We are a young company that supplies small fuel-tank plants. Three of them are waiting for an automatic seam welding machine, because steering tanks by hand gives uneven seams.

1. Build 12 machines a year at a works cost of about 80,000 euros each. The first must reach a customer this year.
2. The work is a steel tank of two 1 mm pressings. Its flange measures 506 x 346 mm with corners of 69 mm radius. The seam runs 5 mm inside the edge and 14 mm from the tank wall. The tank hangs 42 mm below the flange and rises 64 mm above it.
3. Close the whole seam in one pass within 60 s. Welding speed must not drift as the electrode wheels wear.
4. Our weld schedule needs 12 kA and 6.6 kN, with current flowing up to half the time.
5. Supplies are 380 V three-phase at 100 kVA, air at 7 bar and cooling water at 3 bar.
6. Carry 30 kg, including the tank's holder, and keep the loose pressings together until they are welded.
7. The operator loads from the front, with the flange 0.9 to 1.25 m above the floor.
8. Provide a spare powered stroke of at least 180 mm, high on the loading side, for a gauge that we will add.
9. Stay within 1.7 m wide, 2.4 m deep and 2.7 m high with doors shut, and within 2.5 t for our truck.
10. One fitter must be able to change an electrode wheel from the front.
11. An emergency stop must remove weld power and drive torque, and nothing may fall. Customers fence the machine; their gate must act on the same stop.
12. The maker is a steel fabrication and machining shop. It has no budget for casting patterns or moulds, and two fitters build each machine.

**Design reasoning**

## What the seam asks for

The seam has 1,152 mm of straights and four corners of 64 mm radius: 1,152 + 2π × 64 = 1,554 mm. Sixty seconds needs 26 mm/s. I design for 50 mm/s (3 m/min), which takes 31 s and leaves time for slow corners.

The wheels roll only in their own plane, so the tank must turn as well as travel. At 50 mm/s a corner needs 50/64 = 0.78 rad/s, or 45°/s. The corner's centre lies 211 mm from the turning axis, so the table then travels at 0.78 × 211 = 165 mm/s.

## Move the tank, not 12 kA

| Choice | Taken | Rejected, and why |
|---|---|---|
| What travels | Tank, on Y, X and rotary axes | A travelling head carries both wheels, their C-frame and a 75 kg transformer, with water and 12 kA, round every corner. The tank side carries 30 kg. |
| Wheel drive | Knurled roller on the tread | With a driven shaft, wear from 280 to 260 mm slows the seam by 7% at the same shaft speed. |
| Platform | 20 mm deck on 80 mm tubes | A solid 60 mm bed weighs 1.45 × 2.08 × 0.06 × 7,850 = 1.4 t, over half the mass limit. |
| Column | Welded plate | A casting needs a pattern, which twelve machines a year must repay. |

The nip is 1,100 mm above the floor. The flange is loaded at 1,132 mm, passes over the lower wheel and is let down 32 mm onto it. The wheels open to 80 mm.

Both wheels have flat front faces. Their screws are sunk, apart from one low button head at the centre. The tank stays in front of them, with 6 mm between wheel and tank wall.

## Holding 6.6 kN on an overhung wheel

A 125 mm piston at 6 bar gives 12,270 mm² × 0.60 = 7.4 kN. Slide friction takes part of that, so the 6.7 kN that 5.5 bar gives would not do. A retractable stop above it limits the opening to 18 mm when the full 80 mm is not wanted.

The wheels stand 125 mm in front of the ram's axis, so each slide carries 6.6 × 0.125 = 0.825 kN m. Each 80 mm square iron ram runs on bronze liners. At the shortest engagement, 161 mm, the peak pressure is 6 × 825,000 / (80 × 161²) = 2.4 MPa. A gib takes up side play.

The arms are welded boxes 280 mm high. At the column, 6.6 kN × 525 mm over 270 mm between plates puts 12.8 kN into a 10 mm plate, or about 5 MPa. How far the throat opens under force must be measured.

The lower wheel is raised by hand with an M20 screw as it wears. A powered axis would cost more and move only between wheel dressings.

## Current through a turning shaft

Six silver-faced copper shoes bear on each copper shaft, pressed by sprung wedges. At a friction of 0.15, two sliding faces lock below about 17°, so the wedges have 18°.

The front bearing carries 6.6 × 192/134 = 9.5 kN. Both bearings sit in laminate liners, which keep current out of the balls. The front plate is insulated too, because it carries the roller and the cutter.

Water runs through the shaft to a ring behind the wheel, then through conductor and busbar. Where a water way crosses the 15 mm conductor, about 760 mm² remains: 12,000/760 = 16 A/mm². Its temperature is to be tested.

A notched cutter shaves tread and flanks, so the tread stays 6 mm wide.

## Axis by axis

One 750 W servo type (2.4 N m) serves all five motor axes. It is more than the wheels need, but it means one type of drive and one spare motor.

The roller's spring gives 82 × (76 − 59) = 1.39 kN, or 1.35 kN at the tread. At a friction of 0.4, each roller slips at 0.54 kN.

| Axis | Needs | Has |
|---|---|---|
| Y, 360 mm | about 0.28 kN, for an estimated 280 kg at 1 m/s² | 2π × 2.4/0.01 × 0.9 ≈ 1.35 kN; 200 mm/s |
| X, 615 mm | 1.08 kN if both rollers slip | 1.35 kN, peak 4; 250 mm/s |
| Rotation | 1.08 × (211 + 64) = 297 N m if both slip at a corner | 2.4 × 100 × 0.75 = 180 N m; reducer 200; 60°/s |
| Wheels | 0.54 × 30 = 16 N m at the roller | gearbox 120 N m |
| Lift, 70 mm | 0.40 kN weight + 0.69 kN clamp | 63 mm bore: 1.71 kN |
| Top clamp, 300 mm | hold the pressings together | 40 mm bore: 0.69 kN |

In the X and Y drives, nut bracket and fixed bearing block are each held by two M8 screws. Tightened to 20 kN, which needs class 10.9, these resist 2 × 20 × 0.12 = 4.8 kN by friction, against the 4 kN peak; 8 mm dowels back them up.

The rotary axis cannot resist two slipping rollers: 297 N m is too much for the reducer as well, so the controller must match wheel and table speeds and stop before 200 N m.

## What a fabrication shop can make twelve times

| Pieces | Material | Process and what it asks |
|---|---|---|
| Deck, column, arms | S235 | Laser-cut plate and sawn tube, welded; arm faces milled afterwards in one setting |
| Slide housings; rams; gibs and liners | S235; cast iron; phosphor bronze | Milled or ground; plain rectangular forms |
| Cylinder barrels, pistons; rods | Aluminium 6061; C45 | Turned |
| Wheels, hubs, shafts, conductors | Copper | Turned, milled, drilled for water |
| Head housings, wedges | Brass | Milled |
| Insulators, bearing liners | Phenolic laminate | Milled, turned |
| Table bases, saddle, carriage | S235 | 20 mm plate ground to 19.5 |
| Holder | Aluminium 6061 | Milled |
| Cabinet (except its 4 mm floor), guards | DC01, 2 mm | Laser-cut and bent; boxes welded |

Motors, reducers, rails, ball screws, transformer, inverter and small cylinders are bought, so the first machine does not wait for their development.

## Leads that follow the table

Drag chains serve Y and X. A rotary union with a slip ring feeds the lift. A steel duct covers the leads below the wheels. Water runs in three parallel circuits: one for each head and one for the transformer.

With the inverter capped at 90 kVA, welding draws 137 A, which at half duty heats like 97 A. Drives and controls add up to 14 A, so the 125 A breaker carries up to 151 A while welding, but heats as with at most 111 A steady.

## Building and servicing it

1. Weld and level the platform, then bolt on the faced column.
2. Build both heads on the bench. Bolt on the slides, align them, and ream their dowel holes through housing and arm face together. Fit the ram cylinder, then bring the heads in from the front, so that the upper ram's fork slips over the piston rod's head.
3. Fit busbars, wheels and wheel drives.
4. Build Y, then X. Align risers and screw supports first, then ream them with their base. These sets are marked and are not interchangeable.
5. Add rotary unit, lift, holder and clamp, then cabinet, leads and hoses.

To change a wheel, shut off the water, slacken the roller spring, draw the cutter back 7 mm, and remove twelve M8 screws from the front. Some water will drip from the ring. Trapped air alone must not hold the upper head above the fitter's hands: its slide needs a locking pin that carries the head, and the main switch and air dump valve must be padlocked off before anyone reaches in.

## Check against the brief

- **Volume and first delivery:** no patterns or moulds are needed. Twelve a year and the first delivery are not shown; assembly hours and suppliers' delivery times must be worked out.
- **Cost:** not costed; a priced parts list with shop hours must be set against the 80,000 euros before release. Laser-cut weldments, one servo type and the hand-set lower wheel serve it.
- **Tank:** fits. Y needs 357 of its 360 mm, so a flange less than 340 mm deep would be out of reach. The holder's short side clears the wheel by only 3 mm.
- **Seam in 60 s:** 31 s at steady speed. Table speed must change abruptly where straights meet corners, so the ramped time and seam tightness are to be tested.
- **Speed with wear:** the roller sets tread speed whatever the wheel diameter; slip is to be tested.
- **6.6 kN:** to be tested at the wheel. The piston gives 6.7 kN at 5.5 bar and 8.6 kN at 7 bar, but the offset load presses on both ends of the slide with up to 7.6 kN, and at a friction of 0.1 that takes 1.5 kN. The upper head's weight, an estimated 75 kg, gives back 0.7 kN. At 5.5 bar only 6.7 − 1.5 + 0.7 = 5.9 kN is left, which misses the target, so the weld regulator is set to about (6,600 + 1,500 − 700)/12,270 = 0.60 MPa, or 6 bar. A friction of 0.15 would ask for 6.7 bar, only 0.3 below the supply, so the friction of slide and seals must be measured.
- **12 kA at half duty:** the transformer is rated for 12 kA, and its order must name half duty; heating of the copper is to be tested.
- **Supplies:** welding alone could take 100 kVA, the five servo drives add 5 × 1.73 × 380 × 2.6 = 8.5 kVA, and the controls under 0.5. The inverter's input is therefore capped at 90 kVA, which keeps the sum at 99. At 12 kA that leaves at most 7.5 of the transformer's 8 V, so the voltage that the weld circuit needs must be worked out, and a test must show whether 12 kA still flows. Short motor peaks can still pass the limit: one drive at 9 A adds 4.2 kVA. The drives must therefore be held to 13 A together while welding, and the peak demand is to be tested too. Air is met for the table's cylinders, which are sized at 5.5 bar; water flow at 3 bar is to be tested.
- **30 kg:** met, with 0.6 kN of lift in reserve.
- **Pressings held:** the clamp presses them together with 0.69 kN, but only friction keeps the upper one from shifting sideways, so this is to be tested.
- **Loading height:** met, 1,132 mm, between 900 and 1,250.
- **Spare stroke:** met, 210 mm against 180, at the front and 1.43 m above the floor.
- **Space:** met, 1.47 x 2.17 m over feet and rear hoses, and 2.41 m high with the stop raised, against 1.7 x 2.4 x 2.7 m. Open cabinet doors need more room on the left.
- **Mass:** 1.9 t estimated; to be weighed.
- **Wheel change:** missed, as long as only trapped air holds the upper head. The screws face the front, but lie about 0.87 m behind the platform's front edge. The table must first be moved to the left; reach and handling by one fitter are to be tested.
- **Stop:** the relay drops weld power and torque, and accepts the gate. Closed-centre valves, with checks for ram and lift, are meant to hold the cylinders; holding is to be tested. The clamp has no check, so its bar can sink as the valve leaks; it needs one too.
- **Maker:** met for tooling; two-fitter assembly is to be tested.
- **Slide dowels:** they are tight in both pieces, and holes drilled apart may not line up. On every machine they are reamed through housing and arm face together, once the slides are aligned, and each housing is marked for its arm.

The model that follows still lacks the clamp's check valve and the upper slide's locking pin. To be worked out are where the pin enters the ram without opening the grease way, how thick it must be for the head's 75 kg, and what keeps weld air off while it is in. I will not release the machine without both.

design.py (build123d, millimetres) builds the pieces and their assembly, and ends with product, the parts list, where each made piece names the folder of its shop programs. Its other words: bodies: what moves as one, the first standing still; joins: how the copies of a body hold; joints: a tree, each at 0 in the pose drawn; loops: pins that close a linkage; couples: gears, screws, belts and cables; followers: pushed along until they touch; springs: their two ends; cables: drawn only; order: each copy with the way it comes from, and how far; show: about six seconds of the product at work; yearly: how many are made in a year; spec: the ratings, loads, sizes and flows of such a product; drives: what moves each axis; tools: tool points with their payload; tolerances: datums, sizes and fits that matter, by piece. Part 1 of 7:

FILE: design.py
"""Automatic seam welder for tank flanges: two knurl-driven electrode wheels, and an X-Y table with a turning, lifting fixture."""

import math
from functools import cache

from build123d import *


def grid(us, vs):
    return [(u, v) for u in us for v in vs]


def both(offset, middle=0):
    return (middle - offset, middle + offset)


def square(pitch):
    return grid(both(pitch / 2), both(pitch / 2))


def ring(d, count, start=0, at=(0, 0)):
    turns = [math.radians(start + 360 * k / count) for k in range(count)]
    return [(at[0] + d / 2 * math.cos(t), at[1] + d / 2 * math.sin(t)) for t in turns]


def shifted(points, du, dv):
    return [(u + du, v + dv) for u, v in points]


# Screws and fits
PITCH = {3: 0.5, 4: 0.7, 5: 0.8, 6: 1, 8: 1.25, 10: 1.5, 12: 1.75, 16: 2, 20: 2.5}
CORE = {3: 2.5, 4: 3.3, 5: 4.2, 6: 5, 8: 6.8, 10: 8.5, 12: 10.2, 16: 14, 20: 17.5, 27: 25}
CLEAR = {3: 3.4, 4: 4.5, 5: 5.5, 6: 6.6, 8: 9, 10: 11, 12: 13.5, 16: 17.5}
COUNTERBORE = {4: 7.5, 5: 9.5, 6: 11, 8: 14, 10: 17}
CAP_HEAD = {3: (5.5, 2.5), 4: (7, 3), 5: (8.5, 4), 6: (10, 5), 8: (13, 6), 10: (16, 8), 12: (18, 10), 16: (24, 14)}  # head, key
BUTTON_HEAD = {4: 7.6, 5: 9.5, 6: 10.5, 8: 14, 10: 17.5}
WASHER = {6: (6.4, 12, 1.6), 8: (8.4, 16, 1.6), 12: (13, 24, 2.5), 16: (17, 30, 3)}
DOWEL, DOWEL_HOLE, DOWEL_IN, X_DOWEL, X_DOWEL_HOLE = (8, 24), 7.99, 12, (12, 30), 11.97
DOWEL_SLIP, X_DOWEL_SLIP, SLOT_TRAVEL = 8.03, 12.03, 2  # holes that slip over a standing dowel; a second dowel stands in a slot so much longer
CLINCH = {4: (5.4, 7.9, 2), 5: (6.4, 8.7, 2), 6: (8.7, 11, 4)}  # hole, body, height
LEAD_IN, RUN, GLUE_GAP = 0.5, 0.06, 0.03  # chamfer; play on the diameter
PRESS, RING_PRESS, CLOSE_IN = 0.09, 0.01, 0.07  # interference on the diameter; what a pressed bush's bore loses
SHEET, BEND_R, TOOLING_D = 2, 2, 8.2

# Platform; the origin lies on the floor under its front left corner
DECK_W, DECK_D, DECK_T, DECK_Z = 1450, 2080, 20, 260
TUBE, TUBE_WALL, TUBE_R, PAD_T, FOOT_D = 80, 4, 6, 30, 96
TUBE_Z, PAD_Z = DECK_Z - DECK_T - TUBE / 2, DECK_Z - DECK_T - TUBE - PAD_T
CROSS_TUBES = (440, DECK_D / 2, 1700)
FEET = grid((TUBE / 2, DECK_W / 2, DECK_W - TUBE / 2), (TUBE / 2, DECK_D / 2, DECK_D - TUBE / 2))
MAINS_HOLE = (141, 975)

# Welding station
HEAD_X, WHEEL_Y, RAM_Y, NIP_Z, GAP = 875, 875, 1000, 1100, 30
WHEEL_D, WHEEL_T, TREAD, WHEEL_PILOT = 280, 16, 6, 90
WHEEL_BOLTS, WHEEL_TURN = ring(106, 6) + ring(170, 6), 5
LOWER_Z, UPPER_Z = NIP_Z - WHEEL_D / 2, NIP_Z + GAP + WHEEL_D / 2
THROAT_Z = NIP_Z + GAP / 2

# Column, from the middle of its front bottom edge
COLUMN_X, COLUMN_Y, COLUMN_W, COLUMN_D, COLUMN_H = 905, 1400, 280, 600, 1455
SOLE_T, FRONT_T, SIDE_T, LID_T = 20, 15, 12, 10
COLUMN_Z = DECK_Z + SOLE_T
COLUMN_TOP = COLUMN_Z + COLUMN_H + LID_T
COLUMN_BOLTS, SOLE_TOOLING = grid(both(167), (90, 320, 550)), grid(both(100), (120, 450))
EAR_X, EAR_Z, LUG_R = (-180, 190), (480, 1160), 27
THROAT = THROAT_Z - COLUMN_Z
THROAT_WINDOW, BOARD_T = (130, 100), 4
BOARD_SCREWS = grid((-125, 173), (525, 810, 1095))
BACK_SCREWS = grid(both(COLUMN_W / 2 - SIDE_T / 2), (60, 500, 950, 1395))
COLUMN_PORT, SOLE_EARTH, DECK_EARTH = (170, 60), (-167, 470), (-230, 470)
TRANSFORMER, TRANSFORMER_Y = (170, 400, 300), 40
TRANSFORMER_BOLTS = grid(both(102), (40, 360))
RECEIVER_D, RECEIVER_L, RECEIVER_H, RECEIVER_Y = 220, 540, 127, 290
RECEIVER_BOLTS = grid(both(120), both(130))
MANIFOLD_AT = (150, 260)

# Arms and ram slides, from the ram's axis at the slide's closed end
SLIDE_ENDS = (1720, 470)
SLIDE_L, SLIDE_W, SLIDE_FLANGE, FLANGE_T, CAP_T, END_T = 280, 125, 200, 20, 18, 30
RAM, RAM_L, RAM_UP, RAM_DOWN = 80, 290, 50, 38
GIB_T, GIB_DIMPLE, GIB_SCREWS = 6, 2, grid((0,), (-28, -145, -262))
GIB_WALL, GIB_TIP = RAM / 2 + GIB_T + 0.5, RAM / 2 + GIB_T - GIB_DIMPLE
WAY_T, WAY_L, GALLERY = 2, 130, 10  # grease runs round the ram between the two rows of liners
WAY_BOND = 0.1  # epoxy behind each liner, set by glass beads; the strip is ground thinner by as much
WAY_WALL, WAY_ROWS, NIPPLE_AT = RAM / 2 + WAY_T, (-SLIDE_L, WAY_L + GALLERY - SLIDE_L), (32, WAY_L + GALLERY / 2 - SLIDE_L)
FORK_T, FORK_SCREWS, ROD_HEAD, ROD_NECK = 25, square(58), 10, 24
SLIDE_BOLTS, SLIDE_DOWELS = (grid(both(80), rows) for rows in ((-40, -180, -255), (-85, -218)))
CAP_SCREWS = grid(both((GIB_WALL + SLIDE_W / 2) / 2), (-35, -125, -215, -262))
GUARD_SCREWS = grid((0,), (-50, -230))
GUARD_PATH = [(side * (SLIDE_W + SHEET) / 2, y) for side, y in ((-1, 25), (-1, -65), (1, -65), (1, 25))]
ARM_Y = RAM_Y + RAM / 2 + 2 * FLANGE_T
ARM_L, ARM_H, ARM_FLARE = COLUMN_Y - ARM_Y, 280, 70
ARM_ANGLE = math.degrees(math.atan2(ARM_FLARE, ARM_L))
ARM_FLOORS = (COLUMN_TOP - ARM_H, 445)
FACE_TOOLING = grid(both(50), both(70, -SLIDE_L / 2))
RAM_VALVE_AT, REGULATOR_AT = (75, 90), (118, 235)
DUMP_VALVE = (60, 38, 36)
JACK_L, JACK_COLLAR, JACK_STEM, JACK_NUT = 145, (40, 15), 40, 70

# Two-stage ram cylinder; heights from the underside of its base
BORE, BARREL_D, CYLINDER_W, TIE_PITCH = 125, 135, 154, 124
RECESS, BARREL_NOSE = 5, (129.6, 1.5)  # the nose seats metal to metal, with an O-ring round it
MIDDLE_Z, MIDDLE_T, HEAD_CAP_Z, HEAD_CAP_T, NECK_H = 134, 27, 366, 50, 56
ROD_D, ROD_THREAD, BUSH_D, PISTON_T, PISTON_Z = 36, 27, 48, 20, 65
BUSH_L = MIDDLE_T - 2 * RECESS
ROD_PILOT, NECK_GUIDE, STOP_THREAD = 3, 40, (33, 130)  # the rod seal passes over the thread
PISTON_GROOVE, PISTON_LAND, GUIDE_RING_D, SPANNER_HOLES = 6, 2.5, 112, ring(70, 2)
MIDDLE_FLOOR, NECK_SPIGOT, NECK_SEAL = MIDDLE_Z + MIDDLE_T - RECESS, 30, -8
STOP_TOP, STROKE_NUT_D, STROKE_NUT_H, AIR_BORE = 614, 56, 50, 12
STOP_UP, STOP_DOWN = 20, STOP_TOP - 2 * STROKE_NUT_H - (HEAD_CAP_Z + HEAD_CAP_T + NECK_H)  # down, the stroke nuts land on the neck
STOP_Z = HEAD_CAP_Z + RECESS - STOP_UP - PISTON_T
PLUNGER_L, STOP_ROD_L = STOP_Z + STOP_UP - (PISTON_Z + PISTON_T + RAM_UP), STOP_TOP - STOP_Z - PISTON_T + ROD_PILOT
PORT_R, BASE_PORT_Z, RAM_ELBOW = 45, 13, (16, 10, 22, 20, 26)
RAM_SWITCHES = [z + PISTON_LAND + PISTON_GROOVE / 2 for z in (PISTON_Z - GAP, PISTON_Z + RAM_UP, STOP_Z - STOP_DOWN)]  # wheels shut, wide open, stop down

# Wheel head, from the wheel's centre: y runs back along the shaft, z toward the ram
HUB_D, HUB_T, JOURNAL, CONTACT_D, SHAFT_END, WATER_BORE = 190, 18, 55, 62, 220, 20.5
HUB_CAP = (58, 4)
HUB_SOCKET, HUB_SCREWS, HUB_SINK, HUB_PIN, HUB_PIN_AT = (70, 7), ring(41, 4, 45), 20, (5, 12), (21, 0)
NOSE_D, NOSE_Y, NOSE_RECESS = 54, WHEEL_T / 2 + HUB_T, (30, 1.5)
WATER_RING, HUB_SEALS, HUB_CORD, HUB_GROOVE = (138, 11, 3), (118, 153), 2.5, (3.3, 1.9)
FEED_TUBE, FEED_IN, RETURN_R, UNION_THREAD = (8, 6.5), 4.5, 9, 22
HOUSING_W, HOUSING_L, HOUSING_Z, PLATE_T, PLATE_BOARD = 130, 156, (-60, 65), 10, 2
HOUSING_Y = RAM_Y - WHEEL_Y
HOUSING_FRONT, HOUSING_BACK = both(HOUSING_L / 2, HOUSING_Y)
PLATE_Y = HOUSING_FRONT - PLATE_BOARD - PLATE_T
CHAMBER, CHAMBER_R, CHAMBER_FLOOR = (104, 106), 10.5, 36
HEAD_BEARING, LINER_D, LINER_L, LINER_LIP, SEAL_D = (55, 90, 18), 98, 21, 2, 72
SHOE_L, SHOE_BACK, WEDGE_ANGLE, WEDGE_Z, WEDGE_SPRING_X = 28, 39, 18, (-40, 25), 41  # too steep to lock at a friction of 0.15
SHOE_Z = CHAMBER_FLOOR - 1  # the shoes float on the shaft, clear of the housing
SHOE_ROWS = (-SHOE_L, 0, SHOE_L)
WEDGE_SPRINGS = grid(both(WEDGE_SPRING_X), SHOE_ROWS)
WEDGE_POCKET, LID_POCKET, WEDGE_SPRING, GASKET, SQUEEZED = 6, 4, (14, 2.2), 1, 0.8
WEDGE_SPRING_L = WEDGE_Z[0] + WEDGE_POCKET - HOUSING_Z[0] + SQUEEZED + LID_POCKET
END_RECESS, OIL_PORT, PLATE_BUSH_D = (105, 2), (45, 24), 11
END_SCREWS, LID_SCREWS = grid(both(50), both(48)), grid(both(58.5), (-45, 0, 45))
HEAD_BOLTS, RAM_SCREWS = grid(both(53), both(50)), square(46)
WIDE_WASHER, HEAD_SPRING = (10.5, 30, 2.5), (10.5, 23, 2.5)
CONTACT_SCREWS, CONTACT_SPRING, CONTACT_SINK = square(50), (8.4, 18, 2), 7
CONDUCTOR_T, INSULATOR_T, RAM_FOOT_T, SLEEVE_D, SLEEVE_L, SLEEVE_RIM = 15, 6, 20, 14, 26, 2
RAM_FOOT_Z = HOUSING_Z[1] + CONDUCTOR_T + INSULATOR_T
RAM_Z = RAM_FOOT_Z + RAM_FOOT_T
PISTON_ROD_L = SLIDE_ENDS[0] + PISTON_Z - (UPPER_Z + RAM_Z + RAM_L - FORK_T)
BUS_W, BUS_T, BUS_Z, SHUNT_Y, TERMINAL_Y = 100, 20, -100, 322, 482
BUS_BOLTS, BUS_WASHER = grid(both(28), both(17)), (13, 29, 3)
CONDUCTOR_WAYS, BUSBAR_WAY, TAIL_L = grid((0, 137), (CONDUCTOR_T / 2,)), (80, -BUS_T / 2), 21

# Knurl drive and dresser, in the head's frame
ROLLER_D, SPINDLE_D, QUILL_D, QUILL_L, LEVER_T = 60, 20, 60, 90, 25
ROLLER = (-(WHEEL_D + ROLLER_D) / 2, 0)
LEVER_Y = PLATE_Y - LEVER_T
PIVOT, PIVOT_L, TAIL_X, TAIL_W, SEAT_X, SEAT_L, SPRING_Z = (-145, 100), 30, -107, 52, -94, 28, 197
SPRING_POCKET, LEVER_POCKET, SPRING_L, SPRING_CAP_T, SPRING_SCREW_L = 25, 42, 59, 4, 60  # with its screw backed off, the spring lies slack
SPRING_X = SEAT_X + SPRING_POCKET - SPRING_L
SEAT_SCREWS = grid((SEAT_X + 19,), both(17, SPRING_Z))
ROLLER_FRONT, ROLLER_BORE, ROLLER_PIN_Y, CROSS_Y = -22, 19, -15, 160
YOKE_L, YOKE_PIN, GEAR_SHAFT = 56, 43, 55
GEARBOX_X, GEARBOX_Z, GEARBOX_L, GEARBOX_PILOT = 675, (1250, 995), 110, 60
GEARBOX_BOLTS = ring(78, 8, 22.5)
DRIVE_PLATE_T = 20
GEARBOX_Y = COLUMN_Y + FRONT_T + DRIVE_PLATE_T
DRIVE_PLATE_SCREWS = grid((742 - GEARBOX_X,), (-170, -50, 60, 180))
DRESSER_ANGLE, DRESSER_R, DRESSER_W, DRESSER_COVER, CUTTER, CUTTER_W, CUTTER_L, CUTTER_RELIEF = 50, 186, 70, 6, 15.7, 20, 76, 10
CUTTER_HORN = (CUTTER_W - TREAD) / 2 - 1
DRESSER_SCREWS, CUTTER_SCREWS, CUTTER_PLAY = grid(both(26), both(22)), grid((-15, 3), (0,)), 0.3
CUTTER_X, CUTTER_BACK, SLOT_END, DRESSER_END, CUTTER_SCREW_L = WHEEL_D / 2 - 0.2 - DRESSER_R, 7, 43, 51, 40  # backed off, the cutter frees the wheel

# Servo motor, 750 W: flange 80, pilot 70, four holes on 90, shaft 19
SERVO_W, SERVO_L, SERVO_PILOT, SERVO_SHAFT, SERVO_FLANGE = 80, 140, 70, (19, 35), 10
SERVO_BOLTS, PLUG_X, PLUG_Z = ring(90, 4, 45), 58, (-75, -122)

# Size 25 profile rail and 25 x 10 ball screw; screw sizes run from the motor's face
RAIL_W, RAIL_H, RAIL_PITCH, RAIL_SINK, GUIDE_H, SHOULDER = 23, 22, 60, 9, 40, 4
BLOCK_SCREWS = square(35)
SCREW_H, SCREW_D, SCREW_BEARING = 42, 25, (20, 47, 14)
MOTOR_PLATE_T, COUPLING_S, COUPLING_L, SET_SCREWS = 20, 16, 50, (11, 39)
FIXED_S, FIXED_L, FLOAT_L, SUPPORT_W, SUPPORT_H, RETAINER_T = 94, 40, 20, 90, 74, 8
NUT_S, NUT_D, NUT_FLANGE, BRACKET_L = 175, 40, 12, 40
SUPPORT_SCREWS, MOTOR_PLATE_SCREWS = grid(both(35), (0,)), grid(both(41), (MOTOR_PLATE_T / 2,))
SUPPORT_DOWELS, MOTOR_PLATE_DOWELS, RISER_DOWELS = grid((-21, 12), (0,)), grid(both(54), (MOTOR_PLATE_T / 2,)), grid((0,), both(320))
THRUST_S = FIXED_S - 0.5  # the outer rings stand proud of their block, so the retainer clamps them
OVERRUN = 3  # from the end of travel to the buffer
BUFFER_L = NUT_S - OVERRUN - FIXED_S - FIXED_L
BUFFER_D, BUFFER_PAD, BUFFER_AT, NEAR_BUFFER_AT = 20, 8, (24, 12), (30, 12)  # the near one clears the nut's flange
RETAINER_SCREWS, NUT_SCREWS = square(44), ring(51, 4, 45)
SENSOR_X = 58
COUPLING_GUARD_PATH = [(side * (SUPPORT_W / 2 + 1), z) for side, z in ((-1, 2), (-1, SUPPORT_H + 2), (1, SUPPORT_H + 2), (1, 2))]

# Y stage, from the middle of its front edge
TABLE_T = 19.5  # plate of 20, ground on both sides
TABLE_PAD = (60, 10)  # three strips, milled level on the welded platform
Y_BASE_Z = DECK_Z + TABLE_PAD[1]
Y_FRONT, Y_W, Y_L, Y_TRAVEL = 50, 600, 770, 360
Y_RISER, Y_RAIL_L, Y_RAIL_Y, END_PLATE_T, END_PLATE_H = (60, 750, 61), 700, 387, 12, 115
Y_RAILS = both((Y_W - Y_RISER[0]) / 2)
Y_MOTOR, Y_FLOAT_S = 120, NUT_S + BRACKET_L + Y_TRAVEL + 1 + BUFFER_L  # the buffer stops the nest's long side 2 short of the wheel
Y_SENSORS = (185, 235, 574)
Y_PADS, PAD_BOLTS = (TABLE_PAD[0] / 2, Y_L / 2, Y_L - TABLE_PAD[0] / 2), both(205)
Y_BASE_BOLTS = grid(PAD_BOLTS, Y_PADS)
Y_END_SCREWS, Y_END_SPARES, Y_END_TOP = [(-10, 14), (-10, 47), (19, 14)], {8: (-10, 80), 5: (21, 61)}, (9, 105)  # on the right plate
Y_BELLOWS_FRONT = grid(both(Y_RAILS[1] + Y_END_TOP[0]), (TABLE_T + Y_END_TOP[1],))
SADDLE_Y, SADDLE_D, Y_BLOCKS = 250, 280, both(85)
SADDLE_Z = Y_BASE_Z + TABLE_T + Y_RISER[2] + GUIDE_H
Y_BELLOWS_L = SADDLE_Y - SADDLE_D / 2 - Y_FRONT - END_PLATE_T
Y_BELLOWS_SCREWS = grid((-200, 40, 200), (8,))
OILER_AT, OIL_VALVE_AT = (-180, 110), (-222, 75)

# Duct over the leads and oil lines that pass under the wheels
DUCT_X, DUCT_Y, DUCT_Z, DUCT_HOLE = (420, 1170), (Y_FRONT + Y_L - 3, 895), 334, 16
DUCT_PATH = [(DUCT_Y[0], Y_BASE_Z + TABLE_T), (DUCT_Y[0], DUCT_Z), (DUCT_Y[1], DUCT_Z), (DUCT_Y[1], DECK_Z + 1), (DUCT_Y[1] + 25, DECK_Z + 1)]
DUCT_SCREWS, DUCT_HOLES = grid((460, 740, 1130), (DUCT_Y[1] + 15,)), grid((653, 960), (308,))

# X stage, from its middle
X_MID, X_Y, X_L, X_W, X_TRAVEL = 870, 255, 1090, 250, 615
X_RISER, X_RAIL_L, X_RAILS = (40, X_L, 46), 1060, both(100)
X_LEDGE, LEDGE_HOLES = 5, grid([140 * k - 270 for k in range(4)], (-X_W / 2,))
X_MOTOR, X_FLOAT_S = 400, NUT_S + BRACKET_L + X_TRAVEL + OVERRUN + 2 * BUFFER_L  # at the far end two buffers meet
X_SENSORS = (185, 235, 820)
X_BASE_BOLTS, X_DOWELS = grid((-200, -40, 100), both(62)), [(-130, -62), (170, -62)]
X_END_SCREWS, X_POST_H, X_POST_T = grid((0,), (11, 31)), 105, 20
X_BASE_Z = SADDLE_Z + TABLE_T
CARRIAGE_Z = X_BASE_Z + TABLE_T + X_RISER[2] + GUIDE_H
CARRIAGE_TOP = CARRIAGE_Z + TABLE_T

# Drag chains, from the middle of the bend
CHAIN_W, CHAIN_H, CHAIN_R, LINK, CHAIN_LUG = 50, 26, 40, 33, 9
CHAIN_SCREWS = both(14)
X_CHAIN, X_CHAIN_LINKS = (713, 83, 473), (12, 3)
Y_CHAIN, Y_CHAIN_LINKS = (1228, 113, DECK_Z + CHAIN_R + CHAIN_H / 2), (6, 13)
X_CHAIN_ENDS = (X_CHAIN[0] + (X_CHAIN_LINKS[0] - 0.5) * LINK, X_CHAIN[0] + (X_CHAIN_LINKS[1] + 0.5) * LINK)
Y_CHAIN_ENDS = (Y_CHAIN[1] + (Y_CHAIN_LINKS[0] - 0.5) * LINK, Y_CHAIN[1] + (Y_CHAIN_LINKS[1] + 0.5) * LINK)
CHAIN_PLATE_SCREWS = grid(both(9), (34,))

# Carriage and rotary unit, from the C axis on the carriage's top
C_X, C_Y = 1138, 350
CARRIAGE_X, CARRIAGE_Y, NOTCH = (-483, 172), (-240, 100), (-173, -163)
X_BLOCKS = (-133, 117)
SPARE_HOLES = grid((85, 125), (-140, -100, 80))
X_BELLOWS_L, X_BELLOWS_W, X_BELLOWS_H, X_BELLOWS_RISE = X_MID + X_L / 2 - C_X - CARRIAGE_X[1], 290, 140, 18
X_BELLOWS_SCREWS = grid((-10,), (-105, -35, 35, 105))
ROTARY_W, ROTARY_H, ROTARY_FOOT, ROTARY_INPUT = 132, 100, 12, (30, 50)
ROTARY_FACE = -96
ROTARY_BOLTS, ROTARY_SCREWS = grid(both(76), both(50)), square(108)
C_BEARING, C_INNER_BOLTS, C_OUTER_BOLTS = (55, 120, 15), ring(65, 8), ring(105, 8, 22.5)  # RU85
C_SEAT_T, C_COVER_T, C_FLANGE, C_STEM, C_STEM_L, C_PILOT, C_BORE, C_SEAL = 20, 10, (80, 15), 36, 65, 40, 18.5, 100
C_KEY = (10, 8, 45)
ROTARY_DOWELS, SPINDLE_DOWELS = grid(both(76), (0,)), ring(65, 2, 22.5)
AIR_UNION_D, AIR_UNION_Z, AIR_UNION_THREAD, TUBE_WAY = 48, (-18, 38), 20, (-36, -10)
SPINDLE_FOOT = ROTARY_H + C_SEAT_T - C_STEM_L
TURNTABLE_Z = ROTARY_H + C_SEAT_T + C_FLANGE[1]
VALVE_AT, LIFT_VALVE_AT, EXHAUST_AT = (-250, -112), (-165, -110), (-15, 11)

# Lift and nest
FIXTURE_W, FIXTURE_T, BOX_W, BOX_H, WINDOW_H, WINDOW_RIM = 250, 15, 160, 180, 132, 22
BOX_Z = TURNTABLE_Z + FIXTURE_T
GUIDE_Z = BOX_Z + BOX_H
LIFT_Z, LIFT_STROKE, LIFT_W, LIFT_L = 505, 70, 77, 119  # ISO 21287, bore 63
BOX_SCREWS, GUIDE_SCREWS, LIFT_SCREWS = square(96), grid(both(55), both((BOX_W - FIXTURE_T) / 2)), square(56.5)
BOX_DOWELS, GUIDE_DOWELS, BOX_FLOOR_T = grid(both(48), (0,)), grid((0,), both((BOX_W - FIXTURE_T) / 2)), 14  # the welded box is faced at both ends
TURNTABLE_HOLES = grid(both(103), (0,))
POSTS, POST_D, POST_L, BALL_BUSH, COLLAR_T = square(196), 20, 216, (32, 118), 10
BUSH_SCREWS, BUSH_FLANGE = grid((0,), both(21.5)), 8
FLOATING_L, ROD_NUT = 90, (12, 18, 6)  # M12 x 1.25
FIXTURE_TOOLING = grid(both(55), (0,))  # holds the plates on the mill
NEST, NEST_R, NEST_POCKET, NEST_LEAD_IN, NEST_BOARD = (474, 308, 48), 53, (457, 297, 18), 4, 5
NEST_BOLTS = ring(200, 4)
NEST_Z = LIFT_Z + FIXTURE_T + NEST_BOARD
TANK, TANK_R, TANK_FLANGE, TANK_SHEET, SEAM = (468, 308), 50, 19, 1, 14
LOWER_SHELL = ((0, 12), (5, 6.2), (20, 6.2), (42, 0))  # height, inset
UPPER_SHELL = ((1, 0), (34, 1), (42, 3), (48, 9), (53, 20), (59, 46), (63, 72), (65, 96))
TANK_Z = NEST_Z + NEST[2] - NEST_POCKET[2]
SEAM_Z = TANK_Z + LOWER_SHELL[-1][0] + TANK_SHEET
PRESSURE_PLATE = (244, 110, 8)

# Top clamp and auxiliary slide, in the carriage's frame
POST_X, FRAME_TUBE, POST_FOOT, POST_FOOT_T, CLAMP_ARM_Z, ARM_TIP = -428, 60, (-55, 248), 15, 940, 46
POST_BOLTS = grid((-38, 80, 220), both(46))
POST_HOLES, ARM_HOLE, HOSE_HOLE = (137, 841), -115, 30
BRACE, BRACE_T, KNEE = (215, 385), 12, (210, 150)
CLAMP_SEAT, CLAMP_SEAT_T, CLAMP_PLATE_T = (-58, 46), 10, 15
CLAMP_PLATE_SCREWS = grid((-46, 36), both(17))
SMALL_W, SMALL_SCREWS, SMALL_ROD = 52, square(38), 16  # ISO 15552, bore 40
CLAMP_L, CLAMP_STROKE, CLAMP_CAP = 405, 300, 25
CLAMP_BOSS, PORT_IN = (35, 20), 17
TUBE_ELBOW, CLAMP_ELBOW = (9.7, 5, 12, 12, 16), (13.2, 7, 15, 12, 16)  # G1/8 and G1/4
CLAMP_Z = CLAMP_ARM_Z + FRAME_TUBE + CLAMP_SEAT_T + CLAMP_PLATE_T
BAR, BAR_Z, CLAMP_PAD, CLAMP_PAD_X = (250, 56, 12), 915, (58, 50, 20), 93
SWIVEL_D, SWIVEL_H, SWIVEL_BEARING, SWIVEL_SCREWS = 44, 26, (12, 32, 10), ring(35, 4, 45)
SWIVEL_TOP = BAR_Z + BAR[2] + SWIVEL_H
CLAMP_PAD_SCREWS = grid(both(16), (0,))
CENTRING_AT, CENTRING_PIN, CENTRING_TIP, CENTRING_STUB = (-42, 0), (20, 19), (4, 14), 12
CLAMP_SWITCHES = (60, 345)
AUX, AUX_L, AUX_STROKE, AUX_PLATE_T, AUX_GAP = (-461, -66, 893), 255, 210, 12, 9
AUX_GUIDE_Z, AUX_GUIDE_D, AUX_GUIDE_L, AUX_BUSH = 48, 12, 284, (20, 52)
PUSHER_X = AUX_L + AUX_PLATE_T + AUX_GAP

# Cabinet, from its front left bottom corner; its doors face left
CABINET_AT, CABINET_W, CABINET_L, CABINET_H = (38, 1100, DECK_Z), 254, 970, 1275
LEDGE_W, LEDGE_Z, DESK_ANGLE = 46, 1030, 75
DESK_X = LEDGE_W + (CABINET_H - LEDGE_Z) / math.tan(math.radians(DESK_ANGLE))
CABINET_OUTLINE = [(0, 0), (CABINET_W, 0), (CABINET_W, CABINET_H), (DESK_X, CABINET_H), (LEDGE_W, LEDGE_Z), (0, LEDGE_Z)]
CABINET_PATH = [(0, LEDGE_Z - 1), (LEDGE_W + 1, LEDGE_Z - 1), (DESK_X + 1, CABINET_H - 1), (CABINET_W - SHEET, CABINET_H - 1)]
CABINET_BOLTS, EARTH_AT, DOOR_EARTH, LUG_L = grid((40, 170), (80, 850)), (205, 170), (-110, 0), 34
FILTER, FILTERS = (204, 204), grid((CABINET_W / 2,), (135, 900))
HATCH, HATCH_Z, TOP_HATCH, TOP_HATCH_Z, GLAND_PLATE, GLAND_PLATE_AT = (884, 190), (1146, 115), (528, 180), 138, (134, 150), (128, 95)
END_GLANDS, BACK_GLANDS, GLAND_THREAD = grid(both(25), (10,)), [(120, -40), (180, -40)], 40
GLAND_FLATS, CONDUIT_D, POWER_CABLE_D = 46, 32, 28
PHASE_D, PHASE_PITCH = 10, 12  # single cores of 35 mm2
DOOR, DOOR_Z, DOOR_GAP = (440, 930), 520, 3
DOOR_PATH = [(20, 1 - DOOR[0] / 2), (1, 1 - DOOR[0] / 2), (1, DOOR[0] / 2 - 1), (20, DOOR[0] / 2 - 1)]
DOOR_Y = both((DOOR[0] + DOOR_GAP) / 2, CABINET_L / 2)
HINGE_Y, HINGE_Z, HINGE_LEAF = both(DOOR[0] + DOOR_GAP, CABINET_L / 2), both(330), 15
HINGE_SCREWS, KNUCKLE_H = both(15), 6
LOCKS, LOCK_L, TONGUE_T = grid((DOOR[0] / 2 - 54,), both(435)), 18, 3
CHASSIS_X, CHASSIS_Z = 226, (230, 990)
CHASSIS_PATH = [(CABINET_W - SHEET, 60), (CHASSIS_X + 1, 60), (CHASSIS_X + 1, 910), (CABINET_W - SHEET, 910)]
ELECTRICS = {  # width, height, depth; places on the chassis
    "Weld inverter": ((300, 420, 190), [(740, 470)]),
    "Main breaker": ((105, 165, 90), [(830, 865)]),
    "Contactor": ((120, 170, 140), [(680, 865)]),
    "Drive breaker": ((54, 90, 75), [(540, 865)]),
    "Control breaker": ((36, 90, 75), [(594, 865)]),
    "Servo drive": ((70, 170, 170), [(125 + 85 * k, 865) for k in range(5)]),
    "Motion PLC": ((150, 90, 85), [(165, 640)]),
    "Power supply": ((60, 125, 115), [(282, 640)]),
    "Safety relay": ((45, 100, 115), [(347, 640)]),
    "Terminal strip": ((400, 50, 50), [(290, 360)]),
}
INVERTER_BOLTS, LIGHT_UNITS = grid(both(130), both(220)), list(ELECTRICS)[1:]
TOP_HOLE, CABLE_HOLE = (200, CABINET_L / 2), 40
PCB, PCB_AT, PCB_HOLES, STANDOFF = (200, 80, 1.6), (480, 640), grid((-95, 0, 95), both(35)), 10
PCB_CHANNELS, PCB_INLET = sorted(x for k in range(5) for x in both(10 + 14 * k)), -80
SWITCH_AT, SWITCH_W, SWITCH_DEPTH, SWITCH_SCREWS = (730, 127), 130, 70, square(116)
TOP_BOX_AT, TOP_BOX, TOP_ANGLE = (122, 210, CABINET_H), (128, 590, 277), 73
TOP_X = TOP_BOX[2] / math.tan(math.radians(TOP_ANGLE))
TOP_PATH = [(1.1, 0.3), (TOP_X + 0.7, TOP_BOX[2] - 1), (TOP_BOX[0] - SHEET, TOP_BOX[2] - 1)]
TIMER, TIMER_UP, TIMER_SCREWS = (150, 300), 125, grid(both(67), both(142))

# Operator box, from its front left bottom corner
PANEL_AT, PANEL_W, PANEL_H, PANEL_DOOR = (1099, 1150, 1125), 214, 535, 24
PANEL_D = COLUMN_Y + FRONT_T - PANEL_AT[1]
PANEL_PATH = [(PANEL_W, 1), (1, 1), (1, PANEL_D - 1), (PANEL_W, PANEL_D - 1)]
PANEL_DOOR_PATH = [(0, 1), (PANEL_DOOR - 1, 1), (PANEL_DOOR - 1, PANEL_D - 1), (0, PANEL_D - 1)]
SCREEN, SCREEN_AT, SCREEN_SCREWS = (156, 132), (114, 363), grid(both(72), both(60))
BUTTONS, BUTTON_D = grid((66, 114, 162), (107,)), 22
HANDLE_AT, HANDLE_SCREWS = (50, 208), grid((0,), both(45))
PANEL_HINGES, PANEL_RAILS, PANEL_BOLTS = (150, 390), (75, 455), (40, 150)

# Bought boxes with two fixing ears: width, length, height
RAM_VALVE, REGULATOR, WATER_MANIFOLD, TABLE_VALVE, LIFT_VALVE = (60, 90, 76), (40, 40, 95), (50, 160, 40), (50, 50, 84), (18, 60, 120)
OILER, OIL_VALVE, SENSOR, EAR, EAR_T = (36, 40, 70), (22, 22, 75), (20, 18, 30), 14, 3


def on(side, level, points=((0, 0),)):
    """Places on the face that looks toward side, with z pointing out of it."""
    turn = {"+Z": (0, 0, 0), "-Z": (180, 0, 0), "-Y": (90, 0, 0), "+Y": (-90, 0, 0), "+X": (0, 90, 0), "-X": (0, -90, 0)}[side]
    k = "XYZ".index(side[1])
    return [Location((*p[:k], level, *p[k:]), turn) for p in points]


def within(frames, spots):
    return [frame * spot for frame in frames for spot in spots]


def ears(size, at=(0, 0)):
    return grid((at[0],), both((size[1] + EAR) / 2, at[1]))


def guard_fixings(sheet, front):
    return on("+X", SUPPORT_W / 2 + sheet, [(front + 7, SCREW_H)]) + on("-X", -SUPPORT_W / 2 - sheet, [(front + 7, SCREW_H)])


def rail_holes(length):
    count = length // RAIL_PITCH + 1
    return [(0, RAIL_PITCH * (k - (count - 1) / 2)) for k in range(count)]


def riser_bolts(length):
    return [length * k / 8 for k in (-3, -1, 1, 3)]


def cover_screws(size):
    across = both(size[0] / 2 - 10)
    return grid(across + (0,) * (size[0] > 300), both(size[1] / 2 - 10))


def hinge_holes(across, heights):
    return [(u, z + v) for u, z in grid(across, heights) for v in HINGE_SCREWS]


def block(x, y, z, mode=Mode.ADD):
    """A box; each size is a centred width or a (from, to) pair."""
    spans = [s if isinstance(s, tuple) else both(s / 2) for s in (x, y, z)]
    with Locations(tuple((a + b) / 2 for a, b in spans)):
        Box(*(abs(b - a) for a, b in spans), mode=mode)


def boss(spots, d, height):
    with Locations(*spots):
        Cylinder(d / 2, height, align=(Align.CENTER, Align.CENTER, Align.MIN))


def drill(spots, d, depth):
    with Locations(*spots):
        Cylinder(d / 2, depth, align=(Align.CENTER, Align.CENTER, Align.MAX), mode=Mode.SUBTRACT)


def tap(spots, m, depth):
    """A blind thread, with its core hole three pitches deeper."""
    drill(spots, m, depth)
    drill(spots, CORE[m], depth + math.ceil(3 * (m - CORE[m])))


def counterbore(spots, m, through, sink=None):
    drill(spots, CLEAR[m], through)
    drill(spots, COUNTERBORE[m], sink or m + 1)


def seat(spots, d, depth):
    """A bore with a lead-in."""
    drill(spots, d, depth)
    with Locations(*spots):
        Cone(d / 2, d / 2 + LEAD_IN, LEAD_IN, align=(Align.CENTER, Align.CENTER, Align.MAX), mode=Mode.SUBTRACT)


def ring_groove(d, width, depth):
    """In the face at z = 0, about its middle diameter."""
    with BuildSketch(mode=Mode.PRIVATE) as sketch:
        Circle((d + width) / 2)
        Circle((d - width) / 2, mode=Mode.SUBTRACT)
    extrude(sketch.sketch, -depth, mode=Mode.SUBTRACT)


def outline(points, plane=Plane.XY):
    area = sum(a[0] * b[1] - a[1] * b[0] for a, b in zip(points, points[1:] + points[:1]))
    with BuildSketch(plane) as sketch:
        Polygon(*(points if area > 0 else points[::-1]), align=None)
    return sketch.sketch


def rounded(w, h, r, plane=Plane.XY, at=((0, 0),)):
    with BuildSketch(plane) as sketch:
        with Locations(*at):
            RectangleRounded(w, h, r)
    return sketch.sketch


def dowel_slot(dowels, width):  # it points at the first dowel, so the second only clocks the piece
    (x0, y0), (x1, y1) = dowels
    with BuildSketch() as sketch:
        with Locations((x1, y1)):
            SlotCenterToCenter(SLOT_TRAVEL, width, rotation=math.degrees(math.atan2(y1 - y0, x1 - x0)))
    return sketch.sketch


def bevelled(w, corner, z=0):
    with BuildSketch(Plane.XY.offset(z)) as sketch:
        Rectangle(w, w)
        chamfer(sketch.vertices(), corner)
    return sketch.sketch


def hexagon(flats, z=0):
    with BuildSketch(Plane.XY.offset(z)) as sketch:
        RegularPolygon(flats / 2, 6, major_radius=False)
    return sketch.sketch


def tube_section(w, plane):
    with BuildSketch(plane) as sketch:
        RectangleRounded(w, w, TUBE_R)
        RectangleRounded(w - 2 * TUBE_WALL, w - 2 * TUBE_WALL, TUBE_R - TUBE_WALL, mode=Mode.SUBTRACT)
    return sketch.sketch


def folded(path, plane):
    """The section of a bent sheet, from its middle line."""
    with BuildSketch(plane) as sketch:
        with BuildLine():
            FilletPolyline(*path, radius=BEND_R + SHEET / 2)
        trace(line_width=SHEET)
    return sketch.sketch


def turned(steps, bores=(), start=0, edge=LEAD_IN):
    """The half section of a round piece along z, from (diameter, length) steps; corners that lead in are chamfered."""

    def side(rows, out):
        points, z = [], start
        for k, (d, length) in enumerate(rows):
            low, high = (d > 0 and all(out * (d - other) > 3 * edge for other, _ in rest) for rest in (rows[:k], rows[k + 1:]))
            points += [(d / 2 - out * edge, z), (d / 2, z + edge)] if low and edge else [(d / 2, z)]
            z += length
            points += [(d / 2, z - edge), (d / 2 - out * edge, z)] if high and edge else [(d / 2, z)]
        return points

    length = sum(step[1] for step in steps)
    inside = bores if isinstance(bores, list) else [(bores or 0, length)]
    return outline(side(steps, 1) + side(inside, -1)[::-1], Plane.XZ)


# Platform


def make_deck():
    with BuildPart() as deck:
        Box(DECK_W, DECK_D, DECK_T, align=Align.MIN)
        drill(on("+Z", DECK_T, shifted(COLUMN_BOLTS, COLUMN_X, COLUMN_Y)), 16, DECK_T)
        drill(on("+Z", DECK_T, shifted(Y_BASE_BOLTS, HEAD_X, Y_FRONT)), 10, DECK_T)
        drill(on("+Z", DECK_T, shifted([*CABINET_BOLTS, EARTH_AT], *CABINET_AT[:2]) + shifted([DECK_EARTH], COLUMN_X, COLUMN_Y)), 8, DECK_T)
        tap(on("+Z", DECK_T, shifted(grid(CHAIN_SCREWS, (0,)), Y_CHAIN[0], Y_CHAIN_ENDS[1]) + DUCT_SCREWS), 5, 12)
        drill(on("+Z", DECK_T, [MAINS_HOLE]), CABLE_HOLE, DECK_T)
    return deck.part


@cache
def make_frame_tube(length, mitred=True):
    with BuildPart() as tube:
        extrude(tube_section(TUBE, Plane.YZ), length / 2, both=True)
        if mitred:
            plan = [(-length / 2, -TUBE / 2), (length / 2, -TUBE / 2), (length / 2 - TUBE, TUBE / 2), (TUBE - length / 2, TUBE / 2)]
            extrude(outline(plan), TUBE, both=True, mode=Mode.INTERSECT)
        drill(on("-Z", -TUBE / 2, [(length / 4, 0)]), 7, TUBE_WALL)  # vent
    return tube.part


@cache
def make_foot_pad():
    with BuildPart() as pad:
        block(TUBE, TUBE, (0, PAD_T))
        drill(on("+Z", PAD_T), 20, PAD_T)
    return pad.part


@cache
def make_table_pad():
    with BuildPart() as pad:
        block(Y_W, TABLE_PAD[0], (0, TABLE_PAD[1]))
        drill(on("-Z", 0, grid(PAD_BOLTS, (0,))), CLEAR[10], TABLE_PAD[1])
    return pad.part


def make_duct():
    with BuildPart() as duct:
        extrude(folded(DUCT_PATH, Plane.YZ.offset(DUCT_X[0])), DUCT_X[1] - DUCT_X[0], dir=(1, 0, 0))
        drill(on("-Z", DECK_Z, DUCT_SCREWS), CLEAR[5], SHEET)
        drill(on("-Y", DUCT_Y[0] - 1, DUCT_HOLES), DUCT_HOLE, SHEET)
    return duct.part


# Column


def make_column_sole():
    with BuildPart() as sole:
        block(COLUMN_W + 100, (-55, COLUMN_D + 20), (0, SOLE_T))
        drill(on("+Z", SOLE_T, COLUMN_BOLTS), CLEAR[16], SOLE_T)
        drill(on("+Z", SOLE_T, [SOLE_EARTH]), 8, SOLE_T)
        drill(on("+Z", SOLE_T, SOLE_TOOLING), TOOLING_D, SOLE_T)
    return sole.part


def make_column_front():
    lug = (EAR_X[1] - LUG_R, COLUMN_H - LUG_R)
    with BuildPart() as plate:
        block(COLUMN_W, (0, FRONT_T), (0, COLUMN_H))
        block(EAR_X, (0, FRONT_T), EAR_Z)
        block((0, lug[0]), (0, FRONT_T), (COLUMN_H - 2 * LUG_R, COLUMN_H))
        boss(on("+Y", 0, [lug]), 2 * LUG_R, FRONT_T)  # lifting eye
        drill(on("-Y", 0, [lug]), 24, FRONT_T)
        extrude(rounded(*THROAT_WINDOW, 10, Plane.XZ, [(HEAD_X - COLUMN_X, THROAT)]), -FRONT_T, mode=Mode.SUBTRACT)
        drill(on("-Y", 0, BOARD_SCREWS), 6, FRONT_T)
        drill(on("-Y", 0, shifted(DRIVE_PLATE_SCREWS, GEARBOX_X - COLUMN_X, THROAT)), 10, FRONT_T)
    return plate.part


@cache
def make_column_side():
    with BuildPart() as plate:
        block(SIDE_T, (FRONT_T, COLUMN_D), (0, COLUMN_H))
        extrude(rounded(120, 60, 20, Plane.YZ, [COLUMN_PORT]), SIDE_T, both=True, mode=Mode.SUBTRACT)
        drill(on("+X", SIDE_T / 2, ears(WATER_MANIFOLD, MANIFOLD_AT)), 4, SIDE_T)
        tap(on("+Y", COLUMN_D, [(0, z) for x, z in BACK_SCREWS if x > 0]), 5, 11)
    return plate.part


def make_column_lid():
    with BuildPart() as lid:
        block(COLUMN_W, (0, COLUMN_D), (0, LID_T))
        drill(on("+Z", LID_T, shifted(RECEIVER_BOLTS, 0, RECEIVER_Y)), 8, LID_T)
    return lid.part


def make_column_toe():
    with BuildPart() as channel:
        block(COLUMN_W, (0, 100), (0, 50))
        block(COLUMN_W, (6, 94), (6, 50), Mode.SUBTRACT)
    return channel.part


def make_transformer_shelf():
    with BuildPart() as shelf:
        block(COLUMN_W - 2 * SIDE_T, (FRONT_T, COLUMN_D - 100), (-SIDE_T, 0))
        drill(on("+Z", 0, shifted(TRANSFORMER_BOLTS, 0, TRANSFORMER_Y)), CLEAR[10], SIDE_T)
    return shelf.part


def make_column_back():
    with BuildPart() as cover:
        block(COLUMN_W + 6, (0, SHEET), (12, COLUMN_H))
        vents = grid((0,), [start + 25 * k for start in (150, 1150) for k in range(6)])
        extrude(rounded(160, 8, 3, Plane.XZ, vents), -SHEET, mode=Mode.SUBTRACT)
        drill(on("-Y", 0, BACK_SCREWS), CLEAR[5], SHEET)
    return cover.part


def make_throat_board():
    with BuildPart() as board:
        block((EAR_X[0], EAR_X[1] - 6), (-BOARD_T, 0), (EAR_Z[0] + 10, EAR_Z[1] - 45))
        extrude(rounded(*THROAT_WINDOW, 10, Plane.XZ, [(HEAD_X - COLUMN_X, THROAT)]), BOARD_T, mode=Mode.SUBTRACT)
        drill(on("+Y", 0, BOARD_SCREWS), CLEAR[6], BOARD_T)
    return board.part


@cache
def make_arm_plate(valves=False):
    half = SLIDE_FLANGE / 2
    with BuildPart() as plate:
        extrude(outline([(-half, 0), (half, 0), (half + ARM_FLARE, ARM_L), (-half, ARM_L)]), LID_T)
        drill(on("+Z", LID_T, [(-50, ARM_L - 50)]), 40, LID_T)  # hose way and vent
        if valves:
            drill(on("+Z", LID_T, ears(RAM_VALVE, RAM_VALVE_AT) + ears(REGULATOR, REGULATOR_AT)), 4, LID_T)
    return plate.part


@cache
def make_arm_web(flared=False):
    angle = math.radians(ARM_ANGLE if flared else 0)
    with BuildPart() as web:
        block((-LID_T, 0), (0, (ARM_L - LID_T * math.sin(angle)) / math.cos(angle)), (0, ARM_H - 2 * LID_T))
    return web.part


@cache
def make_arm_face():  # both are faced and drilled in one setting on the welded column; the dowel holes wait for the slides
    with BuildPart() as plate:
        block(SLIDE_FLANGE, (0, FLANGE_T), (-SLIDE_L, 0))
        drill(on("-Y", 0, SLIDE_BOLTS), 16, FLANGE_T)
        drill(on("-Y", 0, SLIDE_DOWELS), DOWEL_HOLE, FLANGE_T)
        drill(on("-Y", 0, FACE_TOOLING), TOOLING_D, FLANGE_T)
    return plate.part


@cache
def make_panel_rail():
    with BuildPart() as bar:
        block((COLUMN_X + COLUMN_W / 2 - PANEL_AT[0], PANEL_BOLTS[1] + 20), (0, FRONT_T), 50)
        drill(on("-Y", 0, grid(PANEL_BOLTS, (0,))), CLEAR[5], FRONT_T)
    return bar.part


def make_drive_plate():
    centres = [(0, z - THROAT_Z) for z in GEARBOX_Z]
    with BuildPart() as plate:
        extrude(rounded(142, 410, 6, Plane.XZ, [(9, 5)]), -DRIVE_PLATE_T)
        extrude(rounded(58, 122, 6, Plane.XZ, [(-9, 2)]), -DRIVE_PLATE_T, mode=Mode.SUBTRACT)
        seat(on("+Y", DRIVE_PLATE_T, centres), GEARBOX_PILOT, DRIVE_PLATE_T)
        for centre in centres:
            drill(on("-Y", 0, shifted(GEARBOX_BOLTS, *centre)), CLEAR[6], DRIVE_PLATE_T)
        drill(on("-Y", 0, DRIVE_PLATE_SCREWS), CLEAR[10], DRIVE_PLATE_T)
    return plate.part

# Ram slides


@cache
def make_slide_housing():
    with BuildPart() as housing:
        block(SLIDE_FLANGE, (RAM / 2, RAM / 2 + FLANGE_T), (-SLIDE_L, 0))
        block(SLIDE_W, RAM, (-SLIDE_L, 0))
        block((-WAY_WALL, GIB_WALL), (-RAM / 2, WAY_WALL), (-SLIDE_L, 0), Mode.SUBTRACT)
        drill(on("-X", -SLIDE_W / 2, [NIPPLE_AT]), 6, SLIDE_W / 2 - WAY_WALL)
        drill(on("+X", SLIDE_W / 2, GIB_SCREWS), 8, SLIDE_W / 2 - GIB_WALL)
        drill(on("-Y", RAM / 2, SLIDE_BOLTS), CLEAR[16], FLANGE_T)
        drill(on("-Y", RAM / 2, SLIDE_DOWELS), DOWEL_HOLE, FLANGE_T)
        tap(on("-Y", -RAM / 2, CAP_SCREWS), 6, 14)
        tap(on("+X", SLIDE_W / 2, GUARD_SCREWS) + on("-X", -SLIDE_W / 2, GUARD_SCREWS), 5, 11)
    return housing.part


@cache
def make_slide_cap():
    with BuildPart() as cap:
        block(SLIDE_W, (-CAP_T, WAY_T), (-SLIDE_L, -10))
        block(2 * WAY_WALL, (0, WAY_T), (-SLIDE_L, 0), Mode.SUBTRACT)
        counterbore(on("-Y", -CAP_T, CAP_SCREWS), 6, CAP_T + WAY_T)
    return cap.part


@cache
def make_way_liner():  # bronze strip, bonded in; the weld's moment presses it on housing and cap with 2 MPa
    with BuildPart() as liner:
        block(RAM, (RAM / 2, WAY_WALL - WAY_BOND), (0, WAY_L))
    return liner.part


@cache
def make_gib():  # takes up the slide's side play and bears none of the weld force
    with BuildPart() as gib:
        block((RAM / 2, RAM / 2 + GIB_T), RAM - 5, (-SLIDE_L, -10))
        drill(on("+X", RAM / 2 + GIB_T, GIB_SCREWS), 8.2, GIB_DIMPLE)
    return gib.part


@cache
def make_slide_guard():
    with BuildPart() as guard:
        extrude(folded(GUARD_PATH, Plane.XY.offset(-2)), 2 - SLIDE_L, dir=(0, 0, 1))
        drill(on("+X", SLIDE_W, GUARD_SCREWS), CLEAR[5], 2 * SLIDE_W)
    return guard.part


def make_ram(length, holes, thread, depth):
    with BuildPart() as ram:
        block(RAM - 0.1, RAM - 0.1, (0, length))
        tap(on("-Z", 0, RAM_SCREWS), 10, 25)
        tap(on("+Z", length, holes), thread, depth)
    return ram.part


def make_rod_fork():  # the rod's head floats in it, and the ram slides out to the front
    with BuildPart() as fork:
        extrude(rounded(RAM - 2, RAM - 2, 4), FORK_T)
        for width, depth in ((ROD_NECK + 2, FORK_T), (ROD_D + 2, ROD_HEAD + 0.1)):
            drill(on("-Z", 0), width, depth)
            block(width, (0, RAM), (0, depth), Mode.SUBTRACT)
        counterbore(on("+Z", FORK_T, FORK_SCREWS), 8, FORK_T)
    return fork.part


@cache
def make_ram_foot():
    with BuildPart() as foot:
        extrude(rounded(HOUSING_W + 6, HOUSING_L - 16, 5), RAM_FOOT_T)
        counterbore(on("-Z", 0, RAM_SCREWS), 10, RAM_FOOT_T)
        drill(on("-Z", 0, HEAD_BOLTS), SLEEVE_D, RAM_FOOT_T)
    return foot.part


def make_jack_shelf():
    with BuildPart() as shelf:
        block(SLIDE_FLANGE, (-80, ARM_Y - RAM_Y), (0, END_T))
        drill(on("+Z", END_T), 20, END_T)
    return shelf.part


def make_jack_screw():  # raises the lower wheel as it wears
    steps = [(16, JACK_STEM - 3), (13, 4), (20 - RUN, END_T - 1), JACK_COLLAR, (16.5, 5), (20, JACK_L - JACK_COLLAR[1] - 5)]
    with BuildPart() as screw:
        revolve(turned(steps, start=-END_T - JACK_STEM), Axis.Z)
        drill(on("+X", 8, [(0, 10 - END_T - JACK_STEM)]), 7, 16)  # for a tommy bar
    return screw.part


# Ram cylinder


def make_cylinder_base():
    with BuildPart() as base:
        block(SLIDE_FLANGE, (-90, ARM_Y - RAM_Y), (0, END_T))
        seat(on("+Z", END_T), BARREL_D, RECESS)
        seat(on("+Z", END_T - RECESS), BUSH_D, END_T)
        drill(on("+Z", END_T, square(TIE_PITCH)), 12, END_T)
        port = on("+X", SLIDE_FLANGE / 2, [(0, BASE_PORT_Z)])
        drill(port, 16, 14)  # M16 x 1.5, return air
        drill(port, 14.5, SLIDE_FLANGE / 2 - PORT_R + 8)
        drill(on("+Z", END_T - RECESS, [(PORT_R, 0)]), 9, END_T - RECESS - BASE_PORT_Z)
    return base.part


def make_middle_plate():
    with BuildPart() as plate:
        extrude(bevelled(CYLINDER_W, 4), MIDDLE_T)
        seat(on("+Z", MIDDLE_T) + on("-Z", 0), BARREL_D, RECESS)
        seat(on("+Z", MIDDLE_T - RECESS), BUSH_D, BUSH_L)
        drill(on("+Z", MIDDLE_T, square(TIE_PITCH)), CLEAR[12], MIDDLE_T)
        vent = on("-Y", -CYLINDER_W / 2, [(0, MIDDLE_T / 2)])
        drill(vent, 8, 10)
        drill(vent, CORE[8], CYLINDER_W / 2 - PORT_R + 4)
        drill(on("+Z", MIDDLE_T - RECESS, [(0, -PORT_R)]), 4.5, BUSH_L / 2)
    return plate.part


def make_cylinder_cap():
    with BuildPart() as cap:
        extrude(bevelled(CYLINDER_W, 4), HEAD_CAP_T)
        seat(on("-Z", 0), BARREL_D, RECESS)
        seat(on("+Z", HEAD_CAP_T), BUSH_D - 4, HEAD_CAP_T)
        drill(on("+Z", HEAD_CAP_T, square(TIE_PITCH)), CLEAR[12], HEAD_CAP_T)
        port = on("-X", -CYLINDER_W / 2, [(0, HEAD_CAP_T / 2)])
        drill(port, 16, 14)  # M16 x 1.5
        drill(port, 14.5, CYLINDER_W / 2 - PORT_R + 8)
        drill(on("-Z", RECESS, [(-PORT_R, 0)]), 9, HEAD_CAP_T / 2 - RECESS)
    return cap.part


def make_barrel(between):
    with BuildPart() as barrel:
        revolve(turned([BARREL_NOSE, (BARREL_D - RUN, between + 2 * (RECESS - BARREL_NOSE[1])), BARREL_NOSE], BORE, edge=0.3), Axis.Z)
    return barrel.part


@cache
def make_rod_bush():
    land, bore = (BUSH_L - 4) / 2, ROD_D + RUN + CLOSE_IN
    with BuildPart() as bush:
        revolve(turned([(BUSH_D + PRESS, BUSH_L)], [(bore, land), (ROD_D + 5, 4), (bore, land)]), Axis.Z)
    return bush.part


def make_cylinder_neck():
    with BuildPart() as neck:
        bore, below = ROD_D + RUN + CLOSE_IN, NECK_SPIGOT + NECK_SEAL - 2
        bores = [(bore, below), (ROD_D + 5, 4), (bore, NECK_GUIDE - below - 4), (ROD_D + 2, NECK_SPIGOT + NECK_H - NECK_GUIDE)]
        revolve(turned([(BUSH_D - 4 + PRESS, NECK_SPIGOT), (BUSH_D + 2, NECK_H)], bores, start=-NECK_SPIGOT), Axis.Z)
    return neck.part
